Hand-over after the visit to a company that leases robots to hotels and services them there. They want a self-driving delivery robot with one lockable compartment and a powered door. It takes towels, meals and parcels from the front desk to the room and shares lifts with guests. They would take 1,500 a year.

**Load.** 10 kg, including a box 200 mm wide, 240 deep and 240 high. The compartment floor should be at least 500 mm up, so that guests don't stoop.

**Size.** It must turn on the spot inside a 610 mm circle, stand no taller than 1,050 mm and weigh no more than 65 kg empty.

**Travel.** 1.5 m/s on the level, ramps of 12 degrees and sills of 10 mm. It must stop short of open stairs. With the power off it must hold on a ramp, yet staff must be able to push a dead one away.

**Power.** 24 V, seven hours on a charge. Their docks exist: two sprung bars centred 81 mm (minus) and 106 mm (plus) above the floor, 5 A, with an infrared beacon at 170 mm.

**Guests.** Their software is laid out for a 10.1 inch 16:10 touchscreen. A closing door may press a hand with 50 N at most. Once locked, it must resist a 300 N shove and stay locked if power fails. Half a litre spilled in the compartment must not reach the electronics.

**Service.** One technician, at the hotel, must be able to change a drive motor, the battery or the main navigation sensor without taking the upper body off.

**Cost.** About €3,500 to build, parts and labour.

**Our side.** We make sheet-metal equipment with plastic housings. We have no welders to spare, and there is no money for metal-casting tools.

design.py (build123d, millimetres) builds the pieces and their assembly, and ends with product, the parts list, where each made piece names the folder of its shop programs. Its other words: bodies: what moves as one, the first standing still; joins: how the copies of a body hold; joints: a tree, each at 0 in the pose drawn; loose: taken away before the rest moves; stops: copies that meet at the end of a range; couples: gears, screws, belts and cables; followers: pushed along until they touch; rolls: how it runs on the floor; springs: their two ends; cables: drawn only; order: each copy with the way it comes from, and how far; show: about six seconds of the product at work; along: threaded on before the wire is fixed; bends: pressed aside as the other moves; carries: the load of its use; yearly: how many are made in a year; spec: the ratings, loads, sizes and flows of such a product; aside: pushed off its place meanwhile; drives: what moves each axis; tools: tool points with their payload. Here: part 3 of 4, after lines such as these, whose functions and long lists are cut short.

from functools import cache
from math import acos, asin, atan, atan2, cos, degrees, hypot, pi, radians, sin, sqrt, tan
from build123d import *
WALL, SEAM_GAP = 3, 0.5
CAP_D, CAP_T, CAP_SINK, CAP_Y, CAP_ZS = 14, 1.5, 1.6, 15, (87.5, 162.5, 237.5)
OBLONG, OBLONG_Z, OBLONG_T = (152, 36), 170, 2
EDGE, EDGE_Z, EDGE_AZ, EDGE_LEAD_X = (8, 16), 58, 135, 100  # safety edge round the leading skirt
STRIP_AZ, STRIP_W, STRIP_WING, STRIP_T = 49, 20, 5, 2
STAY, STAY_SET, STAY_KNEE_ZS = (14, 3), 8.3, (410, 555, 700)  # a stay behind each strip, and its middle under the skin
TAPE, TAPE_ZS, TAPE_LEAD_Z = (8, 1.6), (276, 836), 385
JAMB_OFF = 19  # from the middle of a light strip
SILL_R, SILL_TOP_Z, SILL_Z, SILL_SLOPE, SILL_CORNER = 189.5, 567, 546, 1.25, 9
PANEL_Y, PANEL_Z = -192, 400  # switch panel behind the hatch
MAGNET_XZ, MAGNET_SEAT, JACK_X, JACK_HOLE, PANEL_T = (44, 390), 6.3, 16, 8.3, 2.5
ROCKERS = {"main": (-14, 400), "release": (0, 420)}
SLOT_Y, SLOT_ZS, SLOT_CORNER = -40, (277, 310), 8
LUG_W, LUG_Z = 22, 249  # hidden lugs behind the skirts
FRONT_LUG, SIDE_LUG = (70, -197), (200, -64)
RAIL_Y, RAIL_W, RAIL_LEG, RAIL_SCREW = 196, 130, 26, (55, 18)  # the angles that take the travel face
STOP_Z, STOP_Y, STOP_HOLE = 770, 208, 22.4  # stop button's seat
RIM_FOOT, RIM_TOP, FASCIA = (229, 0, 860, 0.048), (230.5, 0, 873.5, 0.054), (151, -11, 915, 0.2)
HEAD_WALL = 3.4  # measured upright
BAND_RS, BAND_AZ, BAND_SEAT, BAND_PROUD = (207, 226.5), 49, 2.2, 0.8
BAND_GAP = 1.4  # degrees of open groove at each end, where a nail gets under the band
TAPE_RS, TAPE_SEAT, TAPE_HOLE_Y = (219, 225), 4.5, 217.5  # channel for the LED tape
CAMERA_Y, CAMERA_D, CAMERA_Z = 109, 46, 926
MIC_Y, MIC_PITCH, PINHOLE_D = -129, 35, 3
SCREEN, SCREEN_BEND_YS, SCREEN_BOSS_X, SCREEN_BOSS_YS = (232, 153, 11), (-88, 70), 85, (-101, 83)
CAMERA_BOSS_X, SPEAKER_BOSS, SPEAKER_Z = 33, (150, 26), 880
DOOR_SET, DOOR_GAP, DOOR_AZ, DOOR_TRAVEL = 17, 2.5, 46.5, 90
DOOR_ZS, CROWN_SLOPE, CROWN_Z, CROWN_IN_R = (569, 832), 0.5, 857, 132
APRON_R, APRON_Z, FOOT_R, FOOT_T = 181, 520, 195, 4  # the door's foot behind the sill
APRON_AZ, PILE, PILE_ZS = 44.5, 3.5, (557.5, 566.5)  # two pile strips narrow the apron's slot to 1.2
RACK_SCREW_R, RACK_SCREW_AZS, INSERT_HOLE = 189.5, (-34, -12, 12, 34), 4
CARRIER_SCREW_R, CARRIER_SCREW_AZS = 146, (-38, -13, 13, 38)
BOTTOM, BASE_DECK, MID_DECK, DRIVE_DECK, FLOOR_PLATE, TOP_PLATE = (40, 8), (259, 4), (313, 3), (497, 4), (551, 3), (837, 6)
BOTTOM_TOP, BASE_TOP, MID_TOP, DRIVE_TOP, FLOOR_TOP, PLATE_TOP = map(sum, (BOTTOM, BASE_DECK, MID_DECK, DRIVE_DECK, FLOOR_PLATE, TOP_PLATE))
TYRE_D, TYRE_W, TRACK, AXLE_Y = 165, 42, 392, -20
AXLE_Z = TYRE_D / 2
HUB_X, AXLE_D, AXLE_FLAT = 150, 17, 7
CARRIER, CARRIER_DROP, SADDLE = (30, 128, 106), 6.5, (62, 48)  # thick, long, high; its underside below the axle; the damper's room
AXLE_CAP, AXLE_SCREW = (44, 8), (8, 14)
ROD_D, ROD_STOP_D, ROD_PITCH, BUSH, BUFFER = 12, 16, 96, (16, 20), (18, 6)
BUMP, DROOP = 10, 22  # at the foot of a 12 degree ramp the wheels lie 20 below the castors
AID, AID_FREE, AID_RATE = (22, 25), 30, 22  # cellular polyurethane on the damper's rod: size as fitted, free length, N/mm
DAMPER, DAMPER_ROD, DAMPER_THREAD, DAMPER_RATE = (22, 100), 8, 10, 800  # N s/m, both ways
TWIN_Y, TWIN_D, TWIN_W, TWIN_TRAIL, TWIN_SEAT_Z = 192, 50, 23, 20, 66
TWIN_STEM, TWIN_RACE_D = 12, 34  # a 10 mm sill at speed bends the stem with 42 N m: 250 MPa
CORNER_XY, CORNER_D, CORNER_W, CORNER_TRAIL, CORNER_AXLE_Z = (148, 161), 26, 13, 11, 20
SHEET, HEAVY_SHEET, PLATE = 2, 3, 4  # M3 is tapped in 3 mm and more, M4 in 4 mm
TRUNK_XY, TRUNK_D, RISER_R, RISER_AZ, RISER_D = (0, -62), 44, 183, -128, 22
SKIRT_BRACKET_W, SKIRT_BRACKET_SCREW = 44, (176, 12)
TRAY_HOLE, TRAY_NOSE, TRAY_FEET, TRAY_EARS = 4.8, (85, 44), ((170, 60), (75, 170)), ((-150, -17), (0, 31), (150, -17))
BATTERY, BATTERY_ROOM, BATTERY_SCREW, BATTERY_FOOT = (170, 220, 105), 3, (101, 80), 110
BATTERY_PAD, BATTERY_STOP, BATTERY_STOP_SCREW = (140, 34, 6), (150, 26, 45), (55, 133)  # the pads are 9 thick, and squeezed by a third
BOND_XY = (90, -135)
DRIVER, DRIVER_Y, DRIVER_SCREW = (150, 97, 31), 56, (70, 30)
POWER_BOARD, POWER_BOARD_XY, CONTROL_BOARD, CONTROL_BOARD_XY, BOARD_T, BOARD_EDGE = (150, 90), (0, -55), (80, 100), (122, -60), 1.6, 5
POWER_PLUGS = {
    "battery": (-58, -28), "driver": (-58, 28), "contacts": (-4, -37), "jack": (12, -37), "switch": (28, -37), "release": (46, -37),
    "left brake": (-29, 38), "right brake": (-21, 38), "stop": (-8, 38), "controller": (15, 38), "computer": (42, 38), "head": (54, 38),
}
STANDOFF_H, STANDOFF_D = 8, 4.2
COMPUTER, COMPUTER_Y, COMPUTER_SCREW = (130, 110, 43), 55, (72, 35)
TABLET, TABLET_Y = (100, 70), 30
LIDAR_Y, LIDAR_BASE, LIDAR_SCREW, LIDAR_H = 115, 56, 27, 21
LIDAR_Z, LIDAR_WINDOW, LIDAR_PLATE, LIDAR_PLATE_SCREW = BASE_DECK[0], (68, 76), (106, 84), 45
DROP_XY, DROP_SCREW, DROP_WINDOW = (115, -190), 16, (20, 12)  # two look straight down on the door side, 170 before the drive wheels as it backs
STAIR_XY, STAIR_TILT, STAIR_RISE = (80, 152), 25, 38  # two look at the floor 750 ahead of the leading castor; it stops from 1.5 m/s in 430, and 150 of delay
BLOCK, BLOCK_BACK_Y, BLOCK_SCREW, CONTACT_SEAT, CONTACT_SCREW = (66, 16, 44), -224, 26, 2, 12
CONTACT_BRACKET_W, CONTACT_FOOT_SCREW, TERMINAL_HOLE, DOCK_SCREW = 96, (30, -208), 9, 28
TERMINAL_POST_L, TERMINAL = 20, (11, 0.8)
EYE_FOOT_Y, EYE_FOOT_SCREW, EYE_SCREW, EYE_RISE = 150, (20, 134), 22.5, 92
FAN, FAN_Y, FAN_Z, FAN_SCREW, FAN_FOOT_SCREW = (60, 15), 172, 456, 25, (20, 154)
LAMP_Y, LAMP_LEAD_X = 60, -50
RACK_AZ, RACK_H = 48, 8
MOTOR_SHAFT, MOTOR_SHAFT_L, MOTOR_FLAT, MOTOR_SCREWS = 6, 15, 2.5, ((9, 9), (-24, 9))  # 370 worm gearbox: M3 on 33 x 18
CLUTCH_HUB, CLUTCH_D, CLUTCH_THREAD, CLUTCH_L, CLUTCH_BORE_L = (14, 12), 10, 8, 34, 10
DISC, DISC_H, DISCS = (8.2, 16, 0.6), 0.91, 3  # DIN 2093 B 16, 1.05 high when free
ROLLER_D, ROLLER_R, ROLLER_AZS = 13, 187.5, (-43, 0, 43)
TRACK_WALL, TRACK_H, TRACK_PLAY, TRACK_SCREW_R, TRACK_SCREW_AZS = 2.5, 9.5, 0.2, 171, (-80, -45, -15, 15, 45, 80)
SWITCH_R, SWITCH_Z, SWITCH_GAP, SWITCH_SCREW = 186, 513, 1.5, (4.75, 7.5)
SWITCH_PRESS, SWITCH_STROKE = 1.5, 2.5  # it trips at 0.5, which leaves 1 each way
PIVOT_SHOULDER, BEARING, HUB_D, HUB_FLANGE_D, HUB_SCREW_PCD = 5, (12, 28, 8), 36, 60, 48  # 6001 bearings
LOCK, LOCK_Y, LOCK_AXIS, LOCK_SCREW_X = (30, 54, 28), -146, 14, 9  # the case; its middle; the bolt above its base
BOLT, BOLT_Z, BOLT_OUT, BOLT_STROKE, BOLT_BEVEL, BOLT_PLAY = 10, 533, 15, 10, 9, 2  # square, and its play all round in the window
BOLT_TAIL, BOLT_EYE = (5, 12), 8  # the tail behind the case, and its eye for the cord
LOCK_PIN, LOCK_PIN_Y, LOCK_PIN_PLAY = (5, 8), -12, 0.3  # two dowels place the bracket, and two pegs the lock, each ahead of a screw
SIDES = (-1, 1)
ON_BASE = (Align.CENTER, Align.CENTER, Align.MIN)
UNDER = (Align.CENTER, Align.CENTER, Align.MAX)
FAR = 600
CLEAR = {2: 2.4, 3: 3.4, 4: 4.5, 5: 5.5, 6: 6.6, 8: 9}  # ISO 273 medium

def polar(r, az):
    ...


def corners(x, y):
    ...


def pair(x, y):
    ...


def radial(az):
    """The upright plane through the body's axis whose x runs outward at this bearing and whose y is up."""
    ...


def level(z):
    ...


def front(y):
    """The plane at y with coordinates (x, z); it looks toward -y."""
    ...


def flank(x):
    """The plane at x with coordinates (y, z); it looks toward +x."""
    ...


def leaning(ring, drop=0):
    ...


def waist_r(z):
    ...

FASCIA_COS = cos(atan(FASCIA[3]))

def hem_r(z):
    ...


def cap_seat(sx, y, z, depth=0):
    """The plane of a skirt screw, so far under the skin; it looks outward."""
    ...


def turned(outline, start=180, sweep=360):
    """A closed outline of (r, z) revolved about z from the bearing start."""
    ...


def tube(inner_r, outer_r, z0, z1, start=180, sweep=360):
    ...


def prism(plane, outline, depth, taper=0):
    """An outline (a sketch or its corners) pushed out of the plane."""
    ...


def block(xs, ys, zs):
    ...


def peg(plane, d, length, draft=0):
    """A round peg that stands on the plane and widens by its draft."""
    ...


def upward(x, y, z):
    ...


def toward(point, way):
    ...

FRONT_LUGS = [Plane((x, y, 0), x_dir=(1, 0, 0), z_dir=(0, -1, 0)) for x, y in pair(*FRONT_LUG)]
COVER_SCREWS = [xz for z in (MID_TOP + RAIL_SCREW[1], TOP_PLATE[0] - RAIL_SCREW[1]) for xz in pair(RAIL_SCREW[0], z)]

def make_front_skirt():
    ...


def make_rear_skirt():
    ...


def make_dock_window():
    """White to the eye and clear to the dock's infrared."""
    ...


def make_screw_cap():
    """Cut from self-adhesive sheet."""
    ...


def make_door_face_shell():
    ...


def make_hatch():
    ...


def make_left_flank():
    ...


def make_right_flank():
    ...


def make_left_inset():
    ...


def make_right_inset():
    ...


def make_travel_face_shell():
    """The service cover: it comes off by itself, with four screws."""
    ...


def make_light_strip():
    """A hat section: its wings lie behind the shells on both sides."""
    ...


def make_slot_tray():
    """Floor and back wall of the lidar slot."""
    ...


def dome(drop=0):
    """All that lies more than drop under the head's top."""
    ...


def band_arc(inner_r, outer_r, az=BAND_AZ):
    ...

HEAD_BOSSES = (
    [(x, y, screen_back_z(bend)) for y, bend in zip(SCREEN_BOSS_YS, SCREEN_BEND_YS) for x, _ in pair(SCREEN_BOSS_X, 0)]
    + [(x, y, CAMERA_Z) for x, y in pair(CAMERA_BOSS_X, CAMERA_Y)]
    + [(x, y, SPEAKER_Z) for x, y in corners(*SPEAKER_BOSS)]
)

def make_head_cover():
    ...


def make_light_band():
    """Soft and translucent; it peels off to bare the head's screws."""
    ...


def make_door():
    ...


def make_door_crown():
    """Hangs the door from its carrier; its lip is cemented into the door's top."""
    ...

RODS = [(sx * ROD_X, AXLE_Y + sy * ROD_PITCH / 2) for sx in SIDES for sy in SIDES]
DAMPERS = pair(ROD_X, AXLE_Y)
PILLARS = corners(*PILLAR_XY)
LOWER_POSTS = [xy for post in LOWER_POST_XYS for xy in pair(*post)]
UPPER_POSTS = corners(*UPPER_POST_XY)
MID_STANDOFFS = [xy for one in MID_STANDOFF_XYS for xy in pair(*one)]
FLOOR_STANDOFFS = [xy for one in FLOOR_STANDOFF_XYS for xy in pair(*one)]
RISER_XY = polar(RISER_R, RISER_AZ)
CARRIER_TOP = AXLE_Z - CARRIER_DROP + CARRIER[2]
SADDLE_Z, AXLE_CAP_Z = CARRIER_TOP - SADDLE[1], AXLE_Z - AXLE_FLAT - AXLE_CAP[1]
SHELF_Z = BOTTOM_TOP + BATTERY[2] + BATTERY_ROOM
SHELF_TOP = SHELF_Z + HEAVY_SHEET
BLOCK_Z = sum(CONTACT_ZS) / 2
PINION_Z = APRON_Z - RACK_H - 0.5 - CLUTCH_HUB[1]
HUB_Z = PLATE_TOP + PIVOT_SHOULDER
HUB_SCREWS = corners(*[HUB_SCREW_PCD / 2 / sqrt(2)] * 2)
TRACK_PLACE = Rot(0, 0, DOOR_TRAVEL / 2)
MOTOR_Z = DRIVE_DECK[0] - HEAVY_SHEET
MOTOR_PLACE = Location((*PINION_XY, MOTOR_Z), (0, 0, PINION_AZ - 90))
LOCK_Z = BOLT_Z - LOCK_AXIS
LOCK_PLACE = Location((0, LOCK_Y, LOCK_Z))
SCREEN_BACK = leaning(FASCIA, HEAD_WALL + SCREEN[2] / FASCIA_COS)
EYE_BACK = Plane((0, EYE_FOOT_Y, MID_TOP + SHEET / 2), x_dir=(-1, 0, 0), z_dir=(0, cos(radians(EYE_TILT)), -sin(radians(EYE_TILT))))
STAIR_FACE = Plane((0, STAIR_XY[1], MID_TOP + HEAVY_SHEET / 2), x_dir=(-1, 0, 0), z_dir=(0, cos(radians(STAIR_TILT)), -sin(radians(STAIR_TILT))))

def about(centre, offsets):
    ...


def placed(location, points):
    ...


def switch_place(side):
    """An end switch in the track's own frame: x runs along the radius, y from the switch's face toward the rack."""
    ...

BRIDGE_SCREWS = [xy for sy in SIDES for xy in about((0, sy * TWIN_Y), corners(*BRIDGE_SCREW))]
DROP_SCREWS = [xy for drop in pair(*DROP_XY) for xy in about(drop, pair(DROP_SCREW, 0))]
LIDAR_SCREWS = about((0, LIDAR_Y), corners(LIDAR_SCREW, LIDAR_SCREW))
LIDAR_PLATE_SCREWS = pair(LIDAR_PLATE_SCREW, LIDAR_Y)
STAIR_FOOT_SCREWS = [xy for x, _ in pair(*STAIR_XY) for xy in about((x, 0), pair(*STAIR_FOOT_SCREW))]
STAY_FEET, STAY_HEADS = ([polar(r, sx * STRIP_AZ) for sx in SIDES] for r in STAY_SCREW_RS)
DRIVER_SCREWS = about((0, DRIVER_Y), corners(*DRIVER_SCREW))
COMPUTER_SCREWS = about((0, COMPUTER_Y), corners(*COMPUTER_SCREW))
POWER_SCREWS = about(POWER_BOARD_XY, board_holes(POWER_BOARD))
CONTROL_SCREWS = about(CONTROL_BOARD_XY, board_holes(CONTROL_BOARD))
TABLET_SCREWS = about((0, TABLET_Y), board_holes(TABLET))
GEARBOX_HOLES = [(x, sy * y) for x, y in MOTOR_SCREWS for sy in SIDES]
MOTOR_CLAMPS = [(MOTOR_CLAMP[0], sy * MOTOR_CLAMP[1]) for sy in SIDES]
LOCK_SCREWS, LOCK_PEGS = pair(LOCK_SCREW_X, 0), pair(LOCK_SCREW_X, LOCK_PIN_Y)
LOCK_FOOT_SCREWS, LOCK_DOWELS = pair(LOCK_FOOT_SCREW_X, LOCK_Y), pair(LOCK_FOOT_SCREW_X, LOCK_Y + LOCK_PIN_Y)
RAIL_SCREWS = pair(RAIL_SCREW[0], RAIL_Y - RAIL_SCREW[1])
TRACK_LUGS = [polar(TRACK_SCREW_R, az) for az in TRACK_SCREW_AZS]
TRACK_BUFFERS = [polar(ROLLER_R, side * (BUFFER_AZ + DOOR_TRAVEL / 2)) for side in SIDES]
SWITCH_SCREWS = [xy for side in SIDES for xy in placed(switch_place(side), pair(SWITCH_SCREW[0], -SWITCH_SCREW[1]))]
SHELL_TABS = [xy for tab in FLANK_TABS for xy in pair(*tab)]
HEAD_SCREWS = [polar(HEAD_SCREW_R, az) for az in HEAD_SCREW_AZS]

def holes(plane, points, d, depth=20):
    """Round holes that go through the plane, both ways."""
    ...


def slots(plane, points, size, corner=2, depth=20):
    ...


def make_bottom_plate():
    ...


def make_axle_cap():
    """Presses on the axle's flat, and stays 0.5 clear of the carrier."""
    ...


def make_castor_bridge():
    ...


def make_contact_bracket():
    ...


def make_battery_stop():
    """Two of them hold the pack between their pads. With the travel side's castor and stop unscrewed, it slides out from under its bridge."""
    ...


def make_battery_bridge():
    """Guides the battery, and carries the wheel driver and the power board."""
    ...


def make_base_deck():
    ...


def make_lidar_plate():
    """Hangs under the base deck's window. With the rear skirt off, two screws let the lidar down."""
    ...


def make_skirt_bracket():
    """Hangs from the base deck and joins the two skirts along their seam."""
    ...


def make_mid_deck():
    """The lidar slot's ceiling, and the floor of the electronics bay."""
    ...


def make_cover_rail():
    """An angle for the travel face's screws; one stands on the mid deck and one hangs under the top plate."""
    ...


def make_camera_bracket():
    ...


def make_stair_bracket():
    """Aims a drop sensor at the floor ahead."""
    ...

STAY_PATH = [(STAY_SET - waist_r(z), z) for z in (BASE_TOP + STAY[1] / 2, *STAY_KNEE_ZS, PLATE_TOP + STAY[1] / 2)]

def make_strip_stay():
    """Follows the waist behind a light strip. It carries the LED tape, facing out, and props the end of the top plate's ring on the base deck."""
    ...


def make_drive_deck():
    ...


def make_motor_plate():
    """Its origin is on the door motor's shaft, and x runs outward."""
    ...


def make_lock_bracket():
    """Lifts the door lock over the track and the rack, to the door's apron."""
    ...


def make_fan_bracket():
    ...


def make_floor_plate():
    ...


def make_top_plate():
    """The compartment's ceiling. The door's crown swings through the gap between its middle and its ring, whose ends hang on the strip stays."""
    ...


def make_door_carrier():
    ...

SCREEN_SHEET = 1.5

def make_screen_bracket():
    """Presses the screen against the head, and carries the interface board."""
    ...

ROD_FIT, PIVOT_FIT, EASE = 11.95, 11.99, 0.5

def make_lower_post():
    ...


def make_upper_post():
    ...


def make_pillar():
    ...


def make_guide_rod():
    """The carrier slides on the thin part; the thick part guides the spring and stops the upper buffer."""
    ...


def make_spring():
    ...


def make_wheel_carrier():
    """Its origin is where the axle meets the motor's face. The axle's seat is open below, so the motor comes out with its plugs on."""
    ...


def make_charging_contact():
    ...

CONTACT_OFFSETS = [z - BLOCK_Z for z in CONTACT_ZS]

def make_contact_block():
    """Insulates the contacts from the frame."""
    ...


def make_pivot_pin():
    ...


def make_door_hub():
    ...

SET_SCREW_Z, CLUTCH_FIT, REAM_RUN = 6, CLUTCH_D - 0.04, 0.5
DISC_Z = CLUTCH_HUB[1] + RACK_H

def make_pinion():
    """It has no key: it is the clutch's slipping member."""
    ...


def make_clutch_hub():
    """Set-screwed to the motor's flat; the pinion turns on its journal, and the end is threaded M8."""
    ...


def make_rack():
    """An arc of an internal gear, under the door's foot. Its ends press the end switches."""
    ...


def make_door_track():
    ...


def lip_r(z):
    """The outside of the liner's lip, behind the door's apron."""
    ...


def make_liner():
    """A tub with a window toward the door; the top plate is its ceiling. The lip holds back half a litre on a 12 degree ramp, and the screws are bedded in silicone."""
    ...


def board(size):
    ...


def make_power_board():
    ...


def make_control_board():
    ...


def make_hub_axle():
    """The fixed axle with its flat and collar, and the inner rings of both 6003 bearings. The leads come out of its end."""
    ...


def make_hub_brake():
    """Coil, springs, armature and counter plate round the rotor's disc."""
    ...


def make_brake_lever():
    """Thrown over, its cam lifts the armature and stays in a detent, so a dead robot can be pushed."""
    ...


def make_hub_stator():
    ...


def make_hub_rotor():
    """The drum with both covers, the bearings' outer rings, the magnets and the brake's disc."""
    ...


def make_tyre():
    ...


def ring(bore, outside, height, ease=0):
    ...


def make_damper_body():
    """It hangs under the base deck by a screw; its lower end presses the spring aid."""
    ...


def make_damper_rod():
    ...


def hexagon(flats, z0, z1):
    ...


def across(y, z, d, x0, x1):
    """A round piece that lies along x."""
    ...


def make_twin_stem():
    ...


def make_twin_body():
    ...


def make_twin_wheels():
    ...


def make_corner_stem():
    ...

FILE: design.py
@cache
def make_corner_fork():
    top, x = BOTTOM[0] - 2, CORNER_W / 2 + 0.4
    with BuildPart() as fork:
        add(block((-x - 1.5, x + 1.5), (-CORNER_TRAIL, 9), (top - 2, top)))
        add(peg(level(top - 2), 24, 2))
        for start in (-x - 1.5, x):
            add(prism(flank(start), [(9, top - 2), (-CORNER_TRAIL, top - 2), (-CORNER_TRAIL - 4, CORNER_AXLE_Z + 1), (-CORNER_TRAIL + 2, CORNER_AXLE_Z - 3.4)], 1.5))
            add(across(-CORNER_TRAIL, CORNER_AXLE_Z, 8.4, start, start + 1.5))
        add(across(-CORNER_TRAIL, CORNER_AXLE_Z, 4, -x, x))
        add(peg(level(top - 3), 6.1, 4), mode=Mode.SUBTRACT)
    return fork.part


@cache
def make_corner_wheel():
    with BuildPart() as wheel:
        add(across(-CORNER_TRAIL, CORNER_AXLE_Z, CORNER_D, -CORNER_W / 2, CORNER_W / 2))
        fillet(wheel.edges().filter_by(GeomType.CIRCLE), 2)
        for x in (-CORNER_W / 2, CORNER_W / 2 - 1.5):
            add(across(-CORNER_TRAIL, CORNER_AXLE_Z, 18, x, x + 1.5) - across(-CORNER_TRAIL, CORNER_AXLE_Z, 9, x, x + 1.5), mode=Mode.SUBTRACT)
        add(across(-CORNER_TRAIL, CORNER_AXLE_Z, 4.1, -CORNER_W, CORNER_W), mode=Mode.SUBTRACT)
    return wheel.part


def flanged_case(size, flange, screws, d, sockets=()):
    """A case on a base plate that stands out to take its screws, with sockets (x, y, z, size)."""
    with BuildPart() as case:
        Box(*size, align=ON_BASE)
        fillet(case.edges().filter_by(Axis.Z), 2)
        add(slots(level(flange[2] / 2), [(0, 0)], flange[:2], 3, flange[2]))
        add(holes(Plane.XY, screws, d, 2 * flange[2]), mode=Mode.SUBTRACT)
        for x, y, z, socket in sockets:
            with Locations((x, y, z)):
                Box(*socket)
    return case.part


BATTERY_LEAD = (POWER_PLUGS["battery"][0], -BATTERY[1] / 2 - 8, 85)
GAUGE_LEAD = (45, *BATTERY_LEAD[1:])


@cache
def make_battery():
    with BuildPart() as pack:
        Box(*BATTERY, align=ON_BASE)
        fillet(pack.edges(), 3)
        for lead_end, d in ((BATTERY_LEAD, 15), (GAUGE_LEAD, 10)):  # the leads' glands
            add(peg(toward(lead_end, (0, 1, 0)), d, 8))
    return pack.part


@cache
def make_battery_pad():
    with BuildPart() as pad:
        Box(*BATTERY_PAD, align=ON_BASE)
    return pad.part


DRIVER_PLUGS = {"supply": (-50, -22), "bus": (10, -30), "left": (-44, 24), "right": (44, 24)}


@cache
def make_wheel_driver():
    return flanged_case((DRIVER[0] - 22, DRIVER[1], DRIVER[2] - 5), (*DRIVER[:2], 4), corners(*DRIVER_SCREW), CLEAR[3], [(x, y, DRIVER[2] - 5, (24, 12, 10)) for x, y in DRIVER_PLUGS.values()])


COMPUTER_PLUGS = {"supply": -48, "lidar": -20, "head": 12, "controller": 45}


@cache
def make_computer():
    sockets = [(x, -COMPUTER[1] / 2, 22, (16, 6, 10)) for x in COMPUTER_PLUGS.values()] + [(50, COMPUTER[1] / 2, 22, (16, 6, 10))]
    with BuildPart() as computer:
        add(flanged_case(COMPUTER, (2 * COMPUTER_SCREW[0] + 14, COMPUTER[1] - 20, 2), corners(*COMPUTER_SCREW), CLEAR[3], sockets))
        with BuildSketch(level(COMPUTER[2])), GridLocations(8, 1, 15, 1):  # cooling fins
            Rectangle(5, COMPUTER[1])
        extrude(amount=-9, mode=Mode.SUBTRACT)
    return computer.part


@cache
def make_drop_sensor():
    with BuildPart() as sensor:
        add(flanged_case((24, 14, 13), (2 * DROP_SCREW + 8, 9, 2), pair(DROP_SCREW, 0), CLEAR[3], [(0, 0, 14, (8, 5, 4))]))
        for x, _ in pair(5, 0):
            add(peg(upward(x, 0, -4), 7, 4))
    return sensor.part


@cache
def make_dock_sensor():
    with BuildPart() as sensor:
        add(flanged_case((46, 18, 10), (2 * DOCK_SCREW + 8, 10, 2), pair(DOCK_SCREW, 0), CLEAR[3], [(0, 0, 11, (10, 5, 4))]))
        for x in (-15, -5, 5, 15):
            add(peg(upward(x, 0, -5), 6, 5))
    return sensor.part


@cache
def make_safety_edge():
    (proud, high), r = EDGE, hem_r(EDGE_Z)
    low, top = EDGE_Z - high / 2, EDGE_Z + high / 2
    with BuildPart() as edge:
        with BuildSketch(radial(EDGE_AZ)):
            with BuildLine():
                arc = ThreePointArc((hem_r(low), low), (r + proud, EDGE_Z), (hem_r(top), top))
                Line(arc @ 1, arc @ 0)
            make_face()
        revolve(axis=Axis.Z, revolution_arc=360 - 2 * EDGE_AZ)
    return edge.part


@cache
def make_ring_terminal():
    reach, t = TERMINAL
    with BuildPart() as terminal:
        add(peg(Plane.XY, 6, t) + block((0, reach - 4), (-1.5, 1.5), (0, t)) + across(0, 2.2, 4.4, reach - 5, reach))
        add(peg(Plane.XY, 3.2, t) + across(0, 2.2, 3.1, reach - 4, reach), mode=Mode.SUBTRACT)
    return terminal.part


@cache
def make_lidar_base():
    with BuildPart() as base:
        add(peg(Plane.XY, LIDAR_BASE, LIDAR_H))
        add(slots(level(1.5), [(0, 0)], (2 * LIDAR_SCREW + 10,) * 2, 5, 3))
        add(holes(Plane.XY, corners(LIDAR_SCREW, LIDAR_SCREW), CLEAR[3]), mode=Mode.SUBTRACT)
        add(block((-22, -10), (-36, -20), (3, 12)))
        add(peg(level(LIDAR_H), 12, 6) + peg(level(LIDAR_H + 4), 16, 2))  # the rotor's bearing
    return base.part


@cache
def make_lidar_rotor():
    with BuildPart() as rotor:
        add(peg(level(LIDAR_H + 0.3), LIDAR_BASE - 4, 22))
        fillet(rotor.edges().sort_by(Axis.Z)[-1], 3)
        add(peg(level(LIDAR_H), 12.1, 6.1) + peg(level(LIDAR_H + 3.9), 16.1, 2.2), mode=Mode.SUBTRACT)
        for x, _ in pair(9, 0):
            add(peg(toward((x, 21, LIDAR_H + 12), (0, 1, 0)), 13, 10), mode=Mode.SUBTRACT)
    return rotor.part


@cache
def make_depth_camera():
    with BuildPart() as camera:
        with BuildSketch():
            SlotOverall(90, 25)
        extrude(amount=24)
        add(holes(level(24), [(-30, 0), (-8, 0), (18, 0), (32, 0)], 9, 2), mode=Mode.SUBTRACT)
        add(holes(Plane.XY, pair(EYE_SCREW, 0), 3, 12), mode=Mode.SUBTRACT)
    return camera.part

@cache
def make_fan():
    side, deep = FAN
    with BuildPart() as fan:
        add(slots(level(deep / 2), [(0, 0)], (side, side), 4, deep))
        add(tube(13, side / 2 - 1.5, 0, deep), mode=Mode.SUBTRACT)
        with BuildSketch(), PolarLocations(20.5, 4):
            Rectangle(17, 2.5)
        extrude(amount=2)
        with BuildSketch(level(4)), PolarLocations(19.5, 7):
            Rectangle(15, 1.2, rotation=20)
        extrude(amount=deep - 5)
        add(holes(Plane.XY, corners(FAN_SCREW, FAN_SCREW), CLEAR[3], 2 * deep), mode=Mode.SUBTRACT)
    return fan.part


@cache
def make_door_motor():
    """Worm gearbox, can and Hall encoder under the mounting face; x runs outward from the body's axis."""
    with BuildPart() as motor:
        add(block((-31, 15), (-16, 16), (-26, 0)))
        add(across(0, -13, 24.4, -62, -31))
        add(across(0, -13, 22, -74, -62))
        add(holes(Plane.XY, GEARBOX_HOLES, 3, 16), mode=Mode.SUBTRACT)
        add(peg(level(-20), MOTOR_SHAFT + 0.05, 20) + peg(level(-14.1), 20.2, 8.2), mode=Mode.SUBTRACT)
    return motor.part


@cache
def make_door_motor_shaft():
    with BuildPart() as shaft:
        add(peg(level(-19.9), MOTOR_SHAFT - 0.02, 19.9 + MOTOR_SHAFT_L) + peg(level(-14), 20, 8))
        add(block((-MOTOR_SHAFT, -MOTOR_FLAT), (-MOTOR_SHAFT, MOTOR_SHAFT), (3, MOTOR_SHAFT_L)), mode=Mode.SUBTRACT)
    return shaft.part


LOCK_BACK = Plane((0, LOCK[1] / 2, LOCK_AXIS), x_dir=(-1, 0, 0), z_dir=(0, 1, 0))
LOCK_THREAD = 8


@cache
def make_door_lock():
    """The case with coil, spring and bolt switch; its origin is the middle of its base."""
    with BuildPart() as case:
        Box(*LOCK, align=ON_BASE)
        for x, y in LOCK_PEGS:
            add(Pos(x, y, 1 - PLATE) * dowel(LOCK_PIN[0], PLATE))
        add(holes(Plane.XY, LOCK_SCREWS, 4, 2 * LOCK_THREAD), mode=Mode.SUBTRACT)
        with BuildSketch(front(BOLT_STROKE)), Locations((0, LOCK_AXIS)):
            Rectangle(BOLT + 0.2, BOLT + 0.2)
        extrude(amount=LOCK[1], mode=Mode.SUBTRACT)
        add(peg(LOCK_BACK.offset(-LOCK[1] / 2), BOLT_TAIL[0] + 0.1, LOCK[1] / 2), mode=Mode.SUBTRACT)
    return case.part


@cache
def make_lock_bolt():
    """Thrown. Its flat side holds the door; its bevel lets the door be pushed shut with no power."""
    r, tip, (tail_d, tail_l) = BOLT / 2, -LOCK[1] / 2 - BOLT_OUT, BOLT_TAIL
    with BuildPart() as bolt:
        add(prism(level(LOCK_AXIS - r), [(-r, tip), (r - BOLT_BEVEL, tip), (r, tip + BOLT_BEVEL), (r, 0), (-r, 0)], BOLT))
        add(peg(LOCK_BACK.offset(-LOCK[1] / 2), tail_d, LOCK[1] / 2 + tail_l) + peg(LOCK_BACK, BOLT, 2))
        add(holes(level(LOCK_AXIS), [(0, LOCK[1] / 2 + BOLT_EYE)], 2), mode=Mode.SUBTRACT)
    return bolt.part


@cache
def make_disc_spring():
    bore, d, t = DISC
    return turned([(d / 2, 0), (d / 2, t), (bore / 2, DISC_H), (bore / 2, DISC_H - t)])


@cache
def make_roller_stud():
    with BuildPart() as stud:
        add(turned([(0, -7), (2.8, -7), (2.8, -6), (2, -6), (2, -2.8), (3.5, -2.8), (3.5, 0), (2, 0), (2, RACK_H), (0, RACK_H)]))
    return stud.part


@cache
def make_roller():
    with BuildPart() as roller:
        add(turned([(3.6, -7), (ROLLER_D / 2, -7), (ROLLER_D / 2, -2), (3.6, -2), (3.6, -2.9), (2.03, -2.9), (2.03, -5.9), (3.6, -5.9)]))
    return roller.part


@cache
def make_end_switch():
    """Its face is at y = 0, and looks toward the rack."""
    with BuildPart() as switch:
        add(block((-10, 10), (-10, 0), (0, 6.4)))
        add(holes(Plane.XY, pair(SWITCH_SCREW[0], -SWITCH_SCREW[1]), 2.4), mode=Mode.SUBTRACT)
        add(block((-1.55, 1.55), (-1, 0), (1.65, 4.75)) + block((-2.1, 2.1), (-2 - SWITCH_STROKE, -1), (1.1, 5.3)), mode=Mode.SUBTRACT)
        for x in (-8, 0, 8):
            add(block((x - 0.4, x + 0.4), (-13.5, -10), (2, 4.4)))
    return switch.part


@cache
def make_switch_plunger():
    with BuildPart() as plunger:
        add(block((-1.5, 1.5), (-1, SWITCH_GAP + SWITCH_PRESS), (1.7, 4.7)) + block((-2, 2), (-2, -1), (1.2, 5.2)))
    return plunger.part


@cache
def make_door_buffer():
    with BuildPart() as buffer:
        Cylinder(ROLLER_D / 2, TRACK_H - TRACK_WALL, align=ON_BASE)
        with Locations(level(TRACK_H - TRACK_WALL)):
            CounterBoreHole(CLEAR[3] / 2, 3.1, TRACK_H - 2 * TRACK_WALL)
    return buffer.part


@cache
def make_door_brush():
    """A pile strip on a jamb's inner edge; the door bends its pile by a sixth."""
    off, (z0, z1) = JAMB_OFF - WALL / 2, DOOR_ZS
    with BuildPart() as brush:
        with BuildSketch(flank(0)):
            with BuildLine():
                arcs = [ThreePointArc(*[(-sqrt((waist_r(z) - depth) ** 2 - off**2), z) for z in (z0 + 2, (z0 + z1) / 2, z1)]) for depth in (DOOR_SET - DOOR_GAP + 0.1, DOOR_SET + 0.5)]
                for end in (0, 1):
                    Line(arcs[0] @ end, arcs[1] @ end)
            make_face()
        extrude(amount=WALL / 2, both=True)
    return brush.part


def pile_strip(back_r, way, az):
    """A pile strip beside the apron's slot; the apron bends it by a quarter."""
    z0, z1 = PILE_ZS
    return turned([(back_r(z0), z0), (back_r(z1) + way * PILE, z0), (back_r(z1) + way * PILE, z1), (back_r(z1), z1)], -az, 2 * az)


@cache
def make_lip_brush():
    return pile_strip(lip_r, 1, DOOR_AZ)


@cache
def make_sill_brush():
    return pile_strip(lambda z: SILL_R - WALL, -1, APRON_AZ - 2)


@cache
def make_strip_tape():
    (wide, thick), back = TAPE, STAY[1] / 2 + 0.02
    with BuildPart() as tape:
        add(prism(flank(-wide / 2), [(y - back, z) for y, z in STAY_PATH] + [(y - back - thick, z) for y, z in STAY_PATH[::-1]], wide))
        add(block((-wide, wide), (-FAR, 0), TAPE_ZS), mode=Mode.INTERSECT)
    return tape.part


@cache
def make_band_tape():
    with BuildPart() as tape:
        add(band_arc(TAPE_RS[0] + 0.5, TAPE_RS[1] - 0.5, BAND_AZ + 3 * BAND_GAP))
        add(dome(TAPE_SEAT - 1.8), mode=Mode.INTERSECT)
        add(dome(TAPE_SEAT - 0.1), mode=Mode.SUBTRACT)
    return tape.part


def slab(*size):
    """A flat bought piece under its face."""
    with BuildPart() as piece:
        Box(*size, align=UNDER)
    return piece.part


@cache
def make_lamp():
    with BuildPart() as lamp:
        add(slab(120, 12, 4))
        add(peg(upward(LAMP_LEAD_X, 0, 0), 7.5, TOP_PLATE[1] + 2))  # its lead's sleeve, through the ceiling
    return lamp.part


@cache
def make_screen():
    with BuildPart() as screen:
        Box(*SCREEN, align=ON_BASE)
        fillet(screen.edges().filter_by(Axis.Z), 3)
    return screen.part


@cache
def make_interface_board():
    with BuildPart() as tablet:
        add(board(TABLET))
        add(block((-15, 15), (-15, 15), (BOARD_T, 8)))  # the processor's heat sink
        for xs, ys in (((-50, -32), (-24, -8)), ((-50, -40), (2, 14)), ((42, 50), (-20, 20)), ((-14, 14), (29, 35)), ((-14, 26), (-35, -29))):
            add(block(xs, ys, (BOARD_T, 9)))
    return tablet.part


@cache
def make_head_camera():
    """It looks straight up, to read the ceiling."""
    with BuildPart() as camera:
        add(slots(level(-BOARD_T / 2), [(0, 0)], (2 * CAMERA_BOSS_X + 10, CAMERA_D + 6), 4, BOARD_T))
        add(holes(Plane.XY, pair(CAMERA_BOSS_X, 0), CLEAR[3]), mode=Mode.SUBTRACT)
        add(tube(0, CAMERA_D / 2 - 2, 0, 1) + block((-8, 8), (-8, 8), (0, 3)) + peg(Plane.XY, 14, 6.5))
        add(peg(level(5.5), 9, 2), mode=Mode.SUBTRACT)
        with BuildSketch(), PolarLocations(16, 6):  # infrared lamps
            Circle(2.5)
        extrude(amount=3.5)
        add(block((-6, 6), (-3, 3), (-6, -BOARD_T)))
    return camera.part


@cache
def make_speaker():
    x, y = SPEAKER_BOSS
    with BuildPart() as speaker:
        add(block((x + 10, x + 46), (-y - 10, y + 10), (-12, 0)) + block((x - 5, x + 10), (-y - 5, y + 5), (-2, 0)))
        with BuildSketch(), Locations((x + 28, 0)):
            SlotOverall(62, 28, rotation=90)
        extrude(amount=-3, taper=45, mode=Mode.SUBTRACT)
        add(holes(Plane.XY, [(x, -y), (x, y)], CLEAR[3]), mode=Mode.SUBTRACT)
    return speaker.part


@cache
def make_stop_button():
    with BuildPart() as button:
        add(turned([(0, -36), (10, -36), (10, -14), (11, -14), (11, 0), (15, 0), (15, 7), (9, 7), (9, 13), (20, 13), (20, 21), (14, 26), (0, 27)]))
    return button.part


@cache
def make_rocker_switch(terminals):
    with BuildPart() as switch:
        add(block((-9.5, 9.5), (-6.35, 6.35), (-11, 0)) + block((-10.5, 10.5), (-7.5, 7.5), (0, 2)))
        add(prism(front(5), [(-8.3, 2), (8.3, 2), (8.3, 5.1), (-8.3, 3)], 10))
        for x in terminals:
            add(block((x - 0.4, x + 0.4), (-2.4, 2.4), (-17.1, -11)))
    return switch.part


@cache
def make_release_switch():
    with BuildPart() as switch:
        add(make_rocker_switch((-7, 0, 7)))
        for sx in SIDES:  # its clips
            add(prism(front(3), [(sx * 9.5, -PANEL_T - 0.1), (sx * 10.2, -PANEL_T - 0.1), (sx * 9.5, -9)], 6))
    return switch.part


@cache
def make_charging_socket():
    with BuildPart() as socket:
        add(turned([(0, -13), (3.25, -13), (3.25, -8), (4, -8), (4, 0), (5, 0), (5, 2), (2.8, 2), (2.8, -7), (1, -7), (1, 0), (0, 0)]))
    return socket.part


def make_cable_bush(hole, plate):
    with BuildPart() as bush:
        add(turned([(hole / 2 - 1.5, -plate - 3), (hole / 2 - 0.4, -plate - 3), (hole / 2 + 0.5, -plate - 0.2), (hole / 2 - 0.1, -plate - 0.2), (hole / 2 - 0.1, 0), (hole / 2 + 2, 0), (hole / 2 + 2, 1.5), (hole / 2 - 1.5, 1.5)]))
    return bush.part


HEX_STANDOFF_L = MID_DECK[0] - BASE_TOP


def standoff(d, flats, length):
    with BuildPart() as piece:
        add(hexagon(flats, 0, length) + peg(level(-6), d, 6))
        add(peg(level(length - 3 * d), d, 3 * d), mode=Mode.SUBTRACT)
    return piece.part


@cache
def make_hex_standoff():
    return standoff(4, 8, HEX_STANDOFF_L)


@cache
def make_terminal_post():
    """Brings a contact's current out behind its bracket, where the lead's eye has room."""
    return standoff(3, 5.5, TERMINAL_POST_L)


def dowel(d, length):
    with BuildPart() as pin:
        Cylinder(d / 2, length, align=ON_BASE)
        chamfer(pin.edges().filter_by(GeomType.CIRCLE), EASE)
    return pin.part


def make_nut(d, flats, height):
    with BuildPart() as nut:
        add(hexagon(flats, 0, height))
        add(peg(Plane.XY, d, height), mode=Mode.SUBTRACT)
    return nut.part


@cache
def make_lock_nut(d, flats, height, overall):
    with BuildPart() as nut:
        add(make_nut(d, flats, height))
        add(turned([(d / 2, height), (0.47 * flats, height), (0.4 * flats, overall), (d / 2, overall)]))  # the nylon insert's collar
    return nut.part


@cache
def make_screw(name):
    """A screw by its standard's name; the origin is where the head bears, or the top of a sunk head."""
    kind, size = name.split()
    d, length = map(float, size.lstrip("M").split("x"))
    r, tip = d / 2, 0.1 * d
    head = {
        "ISO7380": [(r, 0), ({4: 3.8, 5: 4.75, 6: 5.25}.get(d), 0), ({4: 3.8, 5: 4.75, 6: 5.25}.get(d), 0.08 * d), (0.75 * d, 0.35 * d), (0.4 * d, 0.55 * d)],
        "ISO10642": [(r, -0.62 * d), (1.12 * d, 0)],
        "ISO7045": [(r, 0), (0.93 * d, 0), (0.93 * d, 0.36 * d), (0.53 * d, 0.8 * d)],
        "TAPPING": [(r, 0), (0.95 * d, 0), (0.95 * d, 0.48 * d), (0.62 * d, 0.83 * d)],
        "ISO4026": [(r, 0)],
    }[kind]
    point = [(0.1 * d, -length), (r, 0.8 * d - length)] if kind == "TAPPING" else [(r - tip, -length), (r, tip - length)]
    top = head[-1][1]
    with BuildPart() as screw:
        add(turned([(0, -length), *point, *head, (0, top)]))
        if kind in ("ISO7045", "TAPPING"):
            add(block((-0.45 * d, 0.45 * d), (-0.1 * d, 0.1 * d), (top - 0.45 * d, top)) + block((-0.1 * d, 0.1 * d), (-0.45 * d, 0.45 * d), (top - 0.45 * d, top)), mode=Mode.SUBTRACT)
        else:
            add(hexagon((0.5 if kind == "ISO4026" else 0.62) * d, top - 0.42 * d, top), mode=Mode.SUBTRACT)
    return screw.part


@cache
def make_insert():
    with BuildPart() as insert:
        add(tube(1.5, 2, -FOOT_T, 0))
    return insert.part


@cache
def make_magnet():
    with BuildPart() as magnet:
        Cylinder(3, 3, align=ON_BASE)
    return magnet.part


# ---------------------------------------------------------------- where the copies stand
def on(z, points):
    return [Location((x, y, z)) for x, y in points]


def beneath(z, points):
    return [Location((x, y, z), (180, 0, 0)) for x, y in points]


def upon(plane, points, lift=0):
    return [plane.location * Pos(x, y, lift) for x, y in points]


def behind(plane, points, depth=0):
    return [plane.location * Location((x, y, -depth), (180, 0, 0)) for x, y in points]


CARRIERS = [Location((sx * HUB_X, AXLE_Y, AXLE_Z), (0, 0, 90 - 90 * sx)) for sx in SIDES]
HUBS = [place * Rot(0, 90, 0) for place in CARRIERS]
BRIDGES = [Location((0, -TWIN_Y, 0)), Location((0, TWIN_Y, 0), (0, 0, 180))]
TWINS = on(0, [(0, -TWIN_Y), (0, TWIN_Y)])
CORNERS = on(0, corners(*CORNER_XY))
ROLLERS = on(APRON_Z - RACK_H, [polar(ROLLER_R, az) for az in ROLLER_AZS])
SWITCHES = [TRACK_PLACE * switch_place(side) for side in SIDES]
STRIPS = [Rot(0, 0, sx * STRIP_AZ) for sx in SIDES]
CAPS = [cap_seat(sx, sy * CAP_Y, z, CAP_SINK).location for sy in SIDES for sx in SIDES for z in CAP_ZS]
BLOCK_BACK = Plane((0, BLOCK_BACK_Y, BLOCK_Z), x_dir=(1, 0, 0), z_dir=(0, -1, 0))
DOCK_BACK = Plane((0, BLOCK_BACK_Y + HEAVY_SHEET, OBLONG_Z), x_dir=(-1, 0, 0), z_dir=(0, 1, 0))
FAN_BACK = Plane((0, FAN_Y, FAN_Z), x_dir=(-1, 0, 0), z_dir=(0, 1, 0))
STOP_SEAT = Plane((0, STOP_Y, STOP_Z), x_dir=(-1, 0, 0), z_dir=(0, 1, 0))
PANEL = Plane((0, PANEL_Y, PANEL_Z), x_dir=(1, 0, 0), z_dir=(0, -1, 0))
FASCIA_BACK = leaning(FASCIA, HEAD_WALL)
TABLET_PLACE = behind(SCREEN_BACK, [(0, TABLET_Y)], STANDOFF_H)[0]
PINION_PLACE = MOTOR_PLACE * Pos(0, 0, PINION_Z - MOTOR_Z)
DISC_PLACES = [PINION_PLACE * Location((0, 0, DISC_Z + (k + k % 2) * DISC_H), (180 * (k % 2), 0, 0)) for k in range(DISCS)]
POST_PLACES = behind(BLOCK_BACK, [(0, y) for y in CONTACT_OFFSETS], CONTACT_SEAT - BLOCK[1])
TERMINALS = [place * Location((0, 0, TERMINAL_POST_L), (0, 0, 90 - 90 * sx)) for place, sx in zip(POST_PLACES, SIDES)]
STAIR_SENSORS = behind(STAIR_FACE, pair(-STAIR_XY[0], STAIR_RISE), HEAVY_SHEET / 2)
POWER_Z, CONTROL_Z = SHELF_Z + STANDOFF_H, MID_DECK[0] + STANDOFF_H
MIC_ON_FASCIA, ANTENNAS = (MIC_Y - FASCIA[1]) / FASCIA_COS, [(-130, 0), (130, 0), (-60, 116)]
MAGNET_XYS = pair(MAGNET_XZ[0], MAGNET_XZ[1] - PANEL_Z)
ROCKER_PLACES = {name: upon(PANEL, [(x, z - PANEL_Z)])[0] for name, (x, z) in ROCKERS.items()}
BATTERY_ENDS = [Rot(0, 0, 180), Location()]
PAD_PLACE = Location((0, BATTERY[1] / 2, BOTTOM_TOP + BATTERY_STOP[2] - BATTERY_PAD[1] / 2 - 2), (-90, 0, 0))
RAILS = [Location((0, 0, MID_TOP)), Location((0, 0, TOP_PLATE[0]), (0, 180, 0))]

# Every screw, by its size and its job. The machine screws, the corner castors' stems and the rollers' studs have a nylon locking patch,
# and those that clamp plastic are tightened to 0.4 N m; the patch is left off
SCREWS = {
    "ISO10642 M6x20": {"pillar feet": beneath(BOTTOM[0], PILLARS)},
    "ISO7380 M6x16": {"rod feet": beneath(BOTTOM[0], RODS), "base deck": on(BASE_TOP, PILLARS + RODS + DAMPERS)},
    "ISO7380 M5x20": {side: beneath(AXLE_CAP_Z, about(at, corners(*AXLE_SCREW))) for side, at in zip(("left hub", "right hub"), DAMPERS)},
    "ISO7380 M5x16": {"lower feet": beneath(BASE_DECK[0], LOWER_POSTS), "drive deck": on(DRIVE_TOP, LOWER_POSTS), "upper feet": beneath(DRIVE_DECK[0], UPPER_POSTS), "top plate": on(PLATE_TOP, UPPER_POSTS)},
    "ISO7380 M5x12": {"pivot foot": beneath(TOP_PLATE[0], [(0, 0)]), "pivot top": on(HUB_Z + 2 * BEARING[2] + 1.2, [(0, 0)])},
    "ISO7380 M4x10": {
        **{f"{end} castor": on(BOTTOM_TOP + PLATE, [(x, y) for x, y in BRIDGE_SCREWS if sy * y > 0]) for end, sy in zip(("door side", "travel side"), SIDES)},
        **{f"{end} stop": on(BOTTOM_TOP + HEAVY_SHEET, pair(BATTERY_STOP_SCREW[0], sy * BATTERY_STOP_SCREW[1])) for end, sy in zip(("door side", "travel side"), SIDES)},
        "battery bridge": on(BOTTOM_TOP + HEAVY_SHEET, corners(*BATTERY_SCREW)),
        "contact block": behind(BLOCK_BACK, pair(BLOCK_SCREW, 0), HEAVY_SHEET),
        "upper rail": on(PLATE_TOP, RAIL_SCREWS),
        "door hub": on(CROWN_Z + HEAVY_SHEET, HUB_SCREWS),
        "door lock": beneath(LOCK_Z - PLATE, placed(LOCK_PLACE, LOCK_SCREWS)),
    },
    "ISO7380 M4x6": {"bond": on(BOTTOM_TOP, [BOND_XY])},
    "ISO7380 M4x8": {
        "skirt brackets": on(BASE_TOP, corners(*SKIRT_BRACKET_SCREW)),
        "mid deck": on(MID_TOP, MID_STANDOFFS),
        "motor plate": beneath(MOTOR_Z, placed(MOTOR_PLACE, MOTOR_CLAMPS)),
        "lower rail": beneath(MID_DECK[0], RAIL_SCREWS),
        "contact bracket": on(TWIN_SEAT_Z + PLATE + HEAVY_SHEET, pair(*CONTACT_FOOT_SCREW)),
        "lidar plate": beneath(LIDAR_Z - HEAVY_SHEET, LIDAR_PLATE_SCREWS),
        "travel face": [toward((x, RAIL_Y + WALL, z), (0, 1, 0)).location for x, z in COVER_SCREWS],
        "door face": [upon(lug, [(0, LUG_Z)], WALL)[0] for lug in FRONT_LUGS],
        **{f"{side} lug": [toward((sx * (SIDE_LUG[0] + WALL), SIDE_LUG[1], LUG_Z), (sx, 0, 0)).location] for side, sx in zip(("left", "right"), SIDES)},
        "shell tabs": on(PLATE_TOP + WALL + 0.3, SHELL_TABS),
        "head": on(PLATE_TOP + WALL, HEAD_SCREWS),
        "lock bracket": on(DRIVE_TOP + PLATE, LOCK_FOOT_SCREWS),
    },
    "ISO7380 M4x20": {"slot tray": on(SLOT_ZS[0], TRAY_EARS)},
    "ISO10642 M4x8": {"front skirt": CAPS[:6], "rear skirt": CAPS[6:]},
    "ISO10642 M4x16": {"liner": on(FLOOR_TOP + WALL, FLOOR_STANDOFFS)},
    "ISO7045 M3x6": {
        "drop sensors": on(BOTTOM_TOP + 2, DROP_SCREWS),
        "stair sensors": [sensor * Pos(x, y, 2) for sensor in STAIR_SENSORS for x, y in pair(DROP_SCREW, 0)],
        "stair brackets": on(MID_TOP + HEAVY_SHEET, STAIR_FOOT_SCREWS),
        "terminals": [terminal * Pos(0, 0, TERMINAL[1]) for terminal in TERMINALS],
        "computer": on(MID_TOP + 2, COMPUTER_SCREWS),
        "camera bracket": on(MID_TOP + SHEET, pair(*EYE_FOOT_SCREW)),
        "power board": on(POWER_Z + BOARD_T, POWER_SCREWS),
        "lidar": on(LIDAR_Z + 3, LIDAR_SCREWS),
        "control board": on(CONTROL_Z + BOARD_T, CONTROL_SCREWS),
        "depth camera": behind(EYE_BACK, pair(EYE_SCREW, EYE_RISE), SHEET / 2),
        "track": on(DRIVE_TOP + TRACK_WALL, placed(TRACK_PLACE, TRACK_LUGS)),
        "interface board": behind(SCREEN_BACK, TABLET_SCREWS, STANDOFF_H + BOARD_T),
    },
    "ISO7045 M3x8": {
        "driver": on(SHELF_TOP + 4, DRIVER_SCREWS),
        "fan bracket": on(DRIVE_TOP, pair(*FAN_FOOT_SCREW)),
        "door motor": on(DRIVE_DECK[0], placed(MOTOR_PLACE, GEARBOX_HOLES)),
        "door buffers": on(DRIVE_TOP + 2 * TRACK_WALL, placed(TRACK_PLACE, TRACK_BUFFERS)),
        "stay feet": beneath(BASE_DECK[0], STAY_FEET),
        "stay heads": on(PLATE_TOP + STAY[1], STAY_HEADS),
        "rack": beneath(APRON_Z - WALL, [polar(RACK_SCREW_R, az) for az in RACK_SCREW_AZS]),
    },
    "ISO7045 M3x10": {"dock sensor": upon(DOCK_BACK, pair(DOCK_SCREW, 0), 2)},
    "ISO7045 M3x20": {"contacts": behind(BLOCK_BACK, [xy for y in CONTACT_OFFSETS for xy in pair(CONTACT_SCREW, y)]), "fan": upon(FAN_BACK, corners(FAN_SCREW, FAN_SCREW), FAN[1])},
    "ISO4026 M3x4": {"pinion": [PINION_PLACE * toward((-MOTOR_FLAT - 4, 0, SET_SCREW_Z), (-1, 0, 0)).location]},
    "TAPPING 3.5x13": {"crown": on(CROWN_Z + HEAVY_SHEET, [polar(CARRIER_SCREW_R, az) for az in CARRIER_SCREW_AZS])},
    "TAPPING 2.9x9.5": {
        job: [beneath(z - grip, [(x, y)])[0] for x, y, z in bosses]
        for job, bosses, grip in (("screen", HEAD_BOSSES[:4], SCREEN_SHEET), ("head camera", HEAD_BOSSES[4:6], BOARD_T), ("speakers", HEAD_BOSSES[6:], 2))
    },
    "TAPPING 2.2x13": {"end switches": on(SWITCH_Z + 6.4, placed(TRACK_PLACE, SWITCH_SCREWS))},
}


def all_screws(size):
    return [place * make_screw(size) for places in SCREWS[size].values() for place in places]


def each(places, piece):
    return [place * piece for place in places]


if __name__ == "__main__":
    here = Location()
    assembly = Compound(children=[
        here * make_bottom_plate(),  # Bottom plate-1
        *each(on(BOTTOM_TOP, PILLARS), make_pillar()),  # Pillar
        *each(BRIDGES, make_castor_bridge()),  # Castor bridge
        *each(TWINS, make_twin_stem()),  # Twin castor stem
        *each(TWINS, make_twin_body()),  # Twin castor body
        *each(TWINS, make_twin_wheels()),  # Twin castor wheels
        *each(on(TWIN_SEAT_Z + PLATE, [(0, -TWIN_Y), (0, TWIN_Y)]), make_lock_nut(TWIN_STEM, 18, 10.8, 14.4)),  # Castor nut
        *each(CORNERS, make_corner_stem()),  # Corner castor stem
        *each(CORNERS, make_corner_fork()),  # Corner castor fork
        *each(CORNERS, make_corner_wheel()),  # Corner castor wheel
        *each(on(BOTTOM_TOP, pair(*DROP_XY)) + STAIR_SENSORS, make_drop_sensor()),  # Drop sensor
        here * make_contact_bracket(),  # Contact bracket-1
        BLOCK_BACK.location * make_contact_block(),  # Contact block-1
        *each(upon(BLOCK_BACK, [(0, y) for y in CONTACT_OFFSETS], BLOCK[1] - CONTACT_SEAT), make_charging_contact()),  # Charging contact
        *each(POST_PLACES, make_terminal_post()),  # Terminal post
        *each(TERMINALS, make_ring_terminal()),  # Ring terminal
        DOCK_BACK.location * make_dock_sensor(),  # Dock sensor-1
        *each(behind(DOCK_BACK, pair(DOCK_SCREW, 0), HEAVY_SHEET), make_lock_nut(3, 5.5, 2.4, 4)),  # Sensor nut
        *each(BATTERY_ENDS, make_battery_stop()),  # Battery stop
        *each([end * PAD_PLACE for end in BATTERY_ENDS], make_battery_pad()),  # Battery pad
        Location((0, 0, BOTTOM_TOP)) * make_battery(),  # Battery-1
        here * make_battery_bridge(),  # Battery bridge-1
        Location((0, DRIVER_Y, SHELF_TOP)) * make_wheel_driver(),  # Wheel driver-1
        Location((*POWER_BOARD_XY, POWER_Z)) * make_power_board(),  # Power board-1
        *each(on(SHELF_Z, POWER_SCREWS) + on(MID_DECK[0], CONTROL_SCREWS) + behind(SCREEN_BACK, TABLET_SCREWS), ring(3, STANDOFF_D, STANDOFF_H)),  # Board standoff
        *each(on(BOTTOM_TOP, RODS), make_guide_rod()),  # Guide rod
        *each(on(BOTTOM_TOP, RODS) + on(CARRIER_TOP + BUMP, RODS), ring(ROD_D - 1, *BUFFER)),  # Rod buffer
        *each(on(CARRIER_TOP, RODS), make_spring()),  # Spring
        *each(CARRIERS, make_wheel_carrier()),  # Wheel carrier
        *each(on(AXLE_Z - CARRIER_DROP, RODS) + on(CARRIER_TOP - BUSH[1], RODS), ring(ROD_D, BUSH[0] + 0.04, BUSH[1], 0.3)),  # Guide bush

        *each(on(SADDLE_Z, DAMPERS), ring(DAMPER_ROD + 0.2, *AID, 2)),  # Spring aid
        *each(on(SADDLE_Z, DAMPERS), make_damper_rod()),  # Damper rod
        *each(on(SADDLE_Z + AID[1], DAMPERS), make_damper_body()),  # Damper body
        *each(on(AXLE_CAP_Z, DAMPERS), make_axle_cap()),  # Axle cap
        *each(HUBS, make_hub_axle()),  # Hub axle
        *each(HUBS, make_hub_brake()),  # Hub brake
        *each(HUBS, make_brake_lever()),  # Brake lever
        *each(HUBS, make_hub_stator()),  # Hub stator
        *each(HUBS, make_hub_rotor()),  # Hub rotor
        *each(HUBS, make_tyre()),  # Tyre
        here * make_base_deck(),  # Base deck-1
        *each([Rot(0, 0, 180), here], make_skirt_bracket()),  # Skirt bracket
        Location((*TRUNK_XY, BASE_TOP)) * make_cable_bush(TRUNK_D, BASE_DECK[1]),  # Base bush-1
        Location((*TRUNK_XY, MID_TOP)) * make_cable_bush(TRUNK_D, MID_DECK[1]),  # Deck bush-1
        *each(on(BASE_TOP, LOWER_POSTS), make_lower_post()),  # Lower post
        here * make_lidar_plate(),  # Lidar plate-1
        Location((0, LIDAR_Y, LIDAR_Z)) * make_lidar_base(),  # Lidar base-1
        Location((0, LIDAR_Y, LIDAR_Z)) * make_lidar_rotor(),  # Lidar rotor-1
        here * make_slot_tray(),  # Slot tray-1
        *each(on(BASE_TOP, MID_STANDOFFS) + on(DRIVE_TOP, FLOOR_STANDOFFS), make_hex_standoff()),  # Hex standoff
        here * make_mid_deck(),  # Mid deck-1
        Location((0, COMPUTER_Y, MID_TOP)) * make_computer(),  # Computer-1
        Location((*CONTROL_BOARD_XY, CONTROL_Z)) * make_control_board(),  # Control board-1
        *each(RAILS, make_cover_rail()),  # Cover rail
        here * make_camera_bracket(),  # Camera bracket-1
        upon(EYE_BACK, [(0, EYE_RISE)], SHEET / 2)[0] * make_depth_camera(),  # Depth camera-1
        *each(on(0, pair(STAIR_XY[0], 0)), make_stair_bracket()),  # Stair bracket
        here * make_drive_deck(),  # Drive deck-1
        Location((*RISER_XY, DRIVE_TOP)) * make_cable_bush(RISER_D, DRIVE_DECK[1]),  # Riser bush-1
        here * make_fan_bracket(),  # Fan bracket-1
        FAN_BACK.location * make_fan(),  # Fan-1
        MOTOR_PLACE * make_motor_plate(),  # Motor plate-1
        MOTOR_PLACE * make_door_motor(),  # Door motor-1
        MOTOR_PLACE * make_door_motor_shaft(),  # Door motor shaft-1
        PINION_PLACE * make_clutch_hub(),  # Clutch hub-1
        PINION_PLACE * Pos(0, 0, CLUTCH_HUB[1]) * make_pinion(),  # Pinion-1
        *each(DISC_PLACES, make_disc_spring()),  # Disc spring
        PINION_PLACE * Pos(0, 0, DISC_Z + DISCS * DISC_H) * make_lock_nut(CLUTCH_THREAD, 13, 6.8, 9.2),  # Clutch nut-1
        TRACK_PLACE * make_door_track(),  # Door track-1
        *each(on(DRIVE_TOP + TRACK_WALL, placed(TRACK_PLACE, TRACK_BUFFERS)), make_door_buffer()),  # Door buffer
        *each(SWITCHES, make_end_switch()),  # End switch
        *each([SWITCHES[0] * Pos(0, -SWITCH_PRESS), SWITCHES[1]], make_switch_plunger()),  # Switch plunger
        *each(on(DRIVE_DECK[0], LOCK_DOWELS), dowel(*LOCK_PIN)),  # Lock dowel
        here * make_lock_bracket(),  # Lock bracket-1
        LOCK_PLACE * make_door_lock(),  # Door lock-1
        LOCK_PLACE * make_lock_bolt(),  # Lock bolt-1
        *each(on(DRIVE_TOP, UPPER_POSTS), make_upper_post()),  # Upper post
        here * make_floor_plate(),  # Floor plate-1
        here * make_liner(),  # Liner-1
        here * make_lip_brush(),  # Lip brush-1
        here * make_top_plate(),  # Top plate-1
        Location((*RISER_XY, PLATE_TOP)) * make_cable_bush(RISER_D, TOP_PLATE[1]),  # Top bush-1
        Location((0, LAMP_Y, TOP_PLATE[0])) * make_lamp(),  # Compartment lamp-1
        Location((0, 0, PLATE_TOP)) * make_pivot_pin(),  # Pivot pin-1
        *each([Location((0, 0, HUB_Z + k * BEARING[2])) for k in (0, 1)], ring(BEARING[0], 17.1, BEARING[2])),  # Pivot bearing inner ring
        *each([Location((0, 0, HUB_Z + k * BEARING[2])) for k in (0, 1)], ring(17.2, *BEARING[1:], 0.3)),  # Pivot bearing outer ring
        Location((0, 0, HUB_Z + 2 * BEARING[2])) * ring(5.3, 15, 1.2),  # Pivot washer-1
        Location((0, 0, HUB_Z)) * make_door_hub(),  # Door hub-1
        here * make_door_carrier(),  # Door carrier-1
        here * make_door_crown(),  # Door crown-1
        here * make_door(),  # Door-1
        *each(on(APRON_Z + FOOT_T + 0.25, [polar(RACK_SCREW_R, az) for az in RACK_SCREW_AZS]), make_insert()),  # Door insert
        here * make_rack(),  # Rack-1
        *each(ROLLERS, make_roller_stud()),  # Roller stud
        *each(ROLLERS, make_roller()),  # Roller
        *each(STRIPS, make_strip_stay()),  # Strip stay
        here * make_door_face_shell(),  # Door face shell-1
        here * make_sill_brush(),  # Sill brush-1
        *each(STRIPS, make_light_strip()),  # Light strip
        *each(STRIPS, make_strip_tape()),  # Strip LED tape
        *[strip * Pos(-sx * (JAMB_OFF - WALL / 2), 0) * make_door_brush() for sx, strip in zip(SIDES, STRIPS)],  # Door brush
        ROCKER_PLACES["main"] * make_rocker_switch((-3.5, 3.5)),  # Main switch-1
        ROCKER_PLACES["release"] * make_release_switch(),  # Release switch-1
        upon(PANEL, [(JACK_X, 0)])[0] * make_charging_socket(),  # Charging socket-1
        behind(PANEL, [(JACK_X, 0)], PANEL_T)[0] * make_nut(8, 13, 4),  # Socket nut-1
        here * make_hatch(),  # Hatch-1
        *each(behind(PANEL, MAGNET_XYS) + upon(PANEL, MAGNET_XYS), make_magnet()),  # Magnet
        here * make_left_flank(),  # Left flank-1
        here * make_right_flank(),  # Right flank-1
        here * make_left_inset(),  # Left inset-1
        here * make_right_inset(),  # Right inset-1
        here * make_travel_face_shell(),  # Travel face shell-1
        STOP_SEAT.location * make_stop_button(),  # Stop button-1
        behind(STOP_SEAT, [(0, 0)], WALL)[0] * make_nut(22, 27, 6),  # Stop button nut-1
        here * make_head_cover(),  # Head cover-1
        SCREEN_BACK.location * Pos(0, FASCIA[3] * SCREEN[2]) * make_screen(),  # Screen-1
        here * make_screen_bracket(),  # Screen bracket-1
        TABLET_PLACE * make_interface_board(),  # Interface board-1
        Location((0, CAMERA_Y, CAMERA_Z)) * make_head_camera(),  # Head camera-1
        *each([Location((0, 0, SPEAKER_Z), (0, 0, 90 - 90 * sx)) for sx in SIDES], make_speaker()),  # Speaker
        upon(FASCIA_BACK, [(0, MIC_ON_FASCIA)])[0] * slab(3 * MIC_PITCH + 15, 14, 4),  # Microphone array-1
        *each(upon(FASCIA_BACK, ANTENNAS), slab(20, 14, 1)),  # Antenna
        here * make_band_tape(),  # Band LED tape-1
        here * make_light_band(),  # Light band-1
        here * make_front_skirt(),  # Front skirt-1
        here * make_rear_skirt(),  # Rear skirt-1
        here * make_safety_edge(),  # Safety edge-1
        here * make_dock_window(),  # Dock window-1
        *each(CAPS, make_screw_cap()),  # Screw cap
        *all_screws("ISO10642 M6x20"),  # Screw ISO10642 M6x20
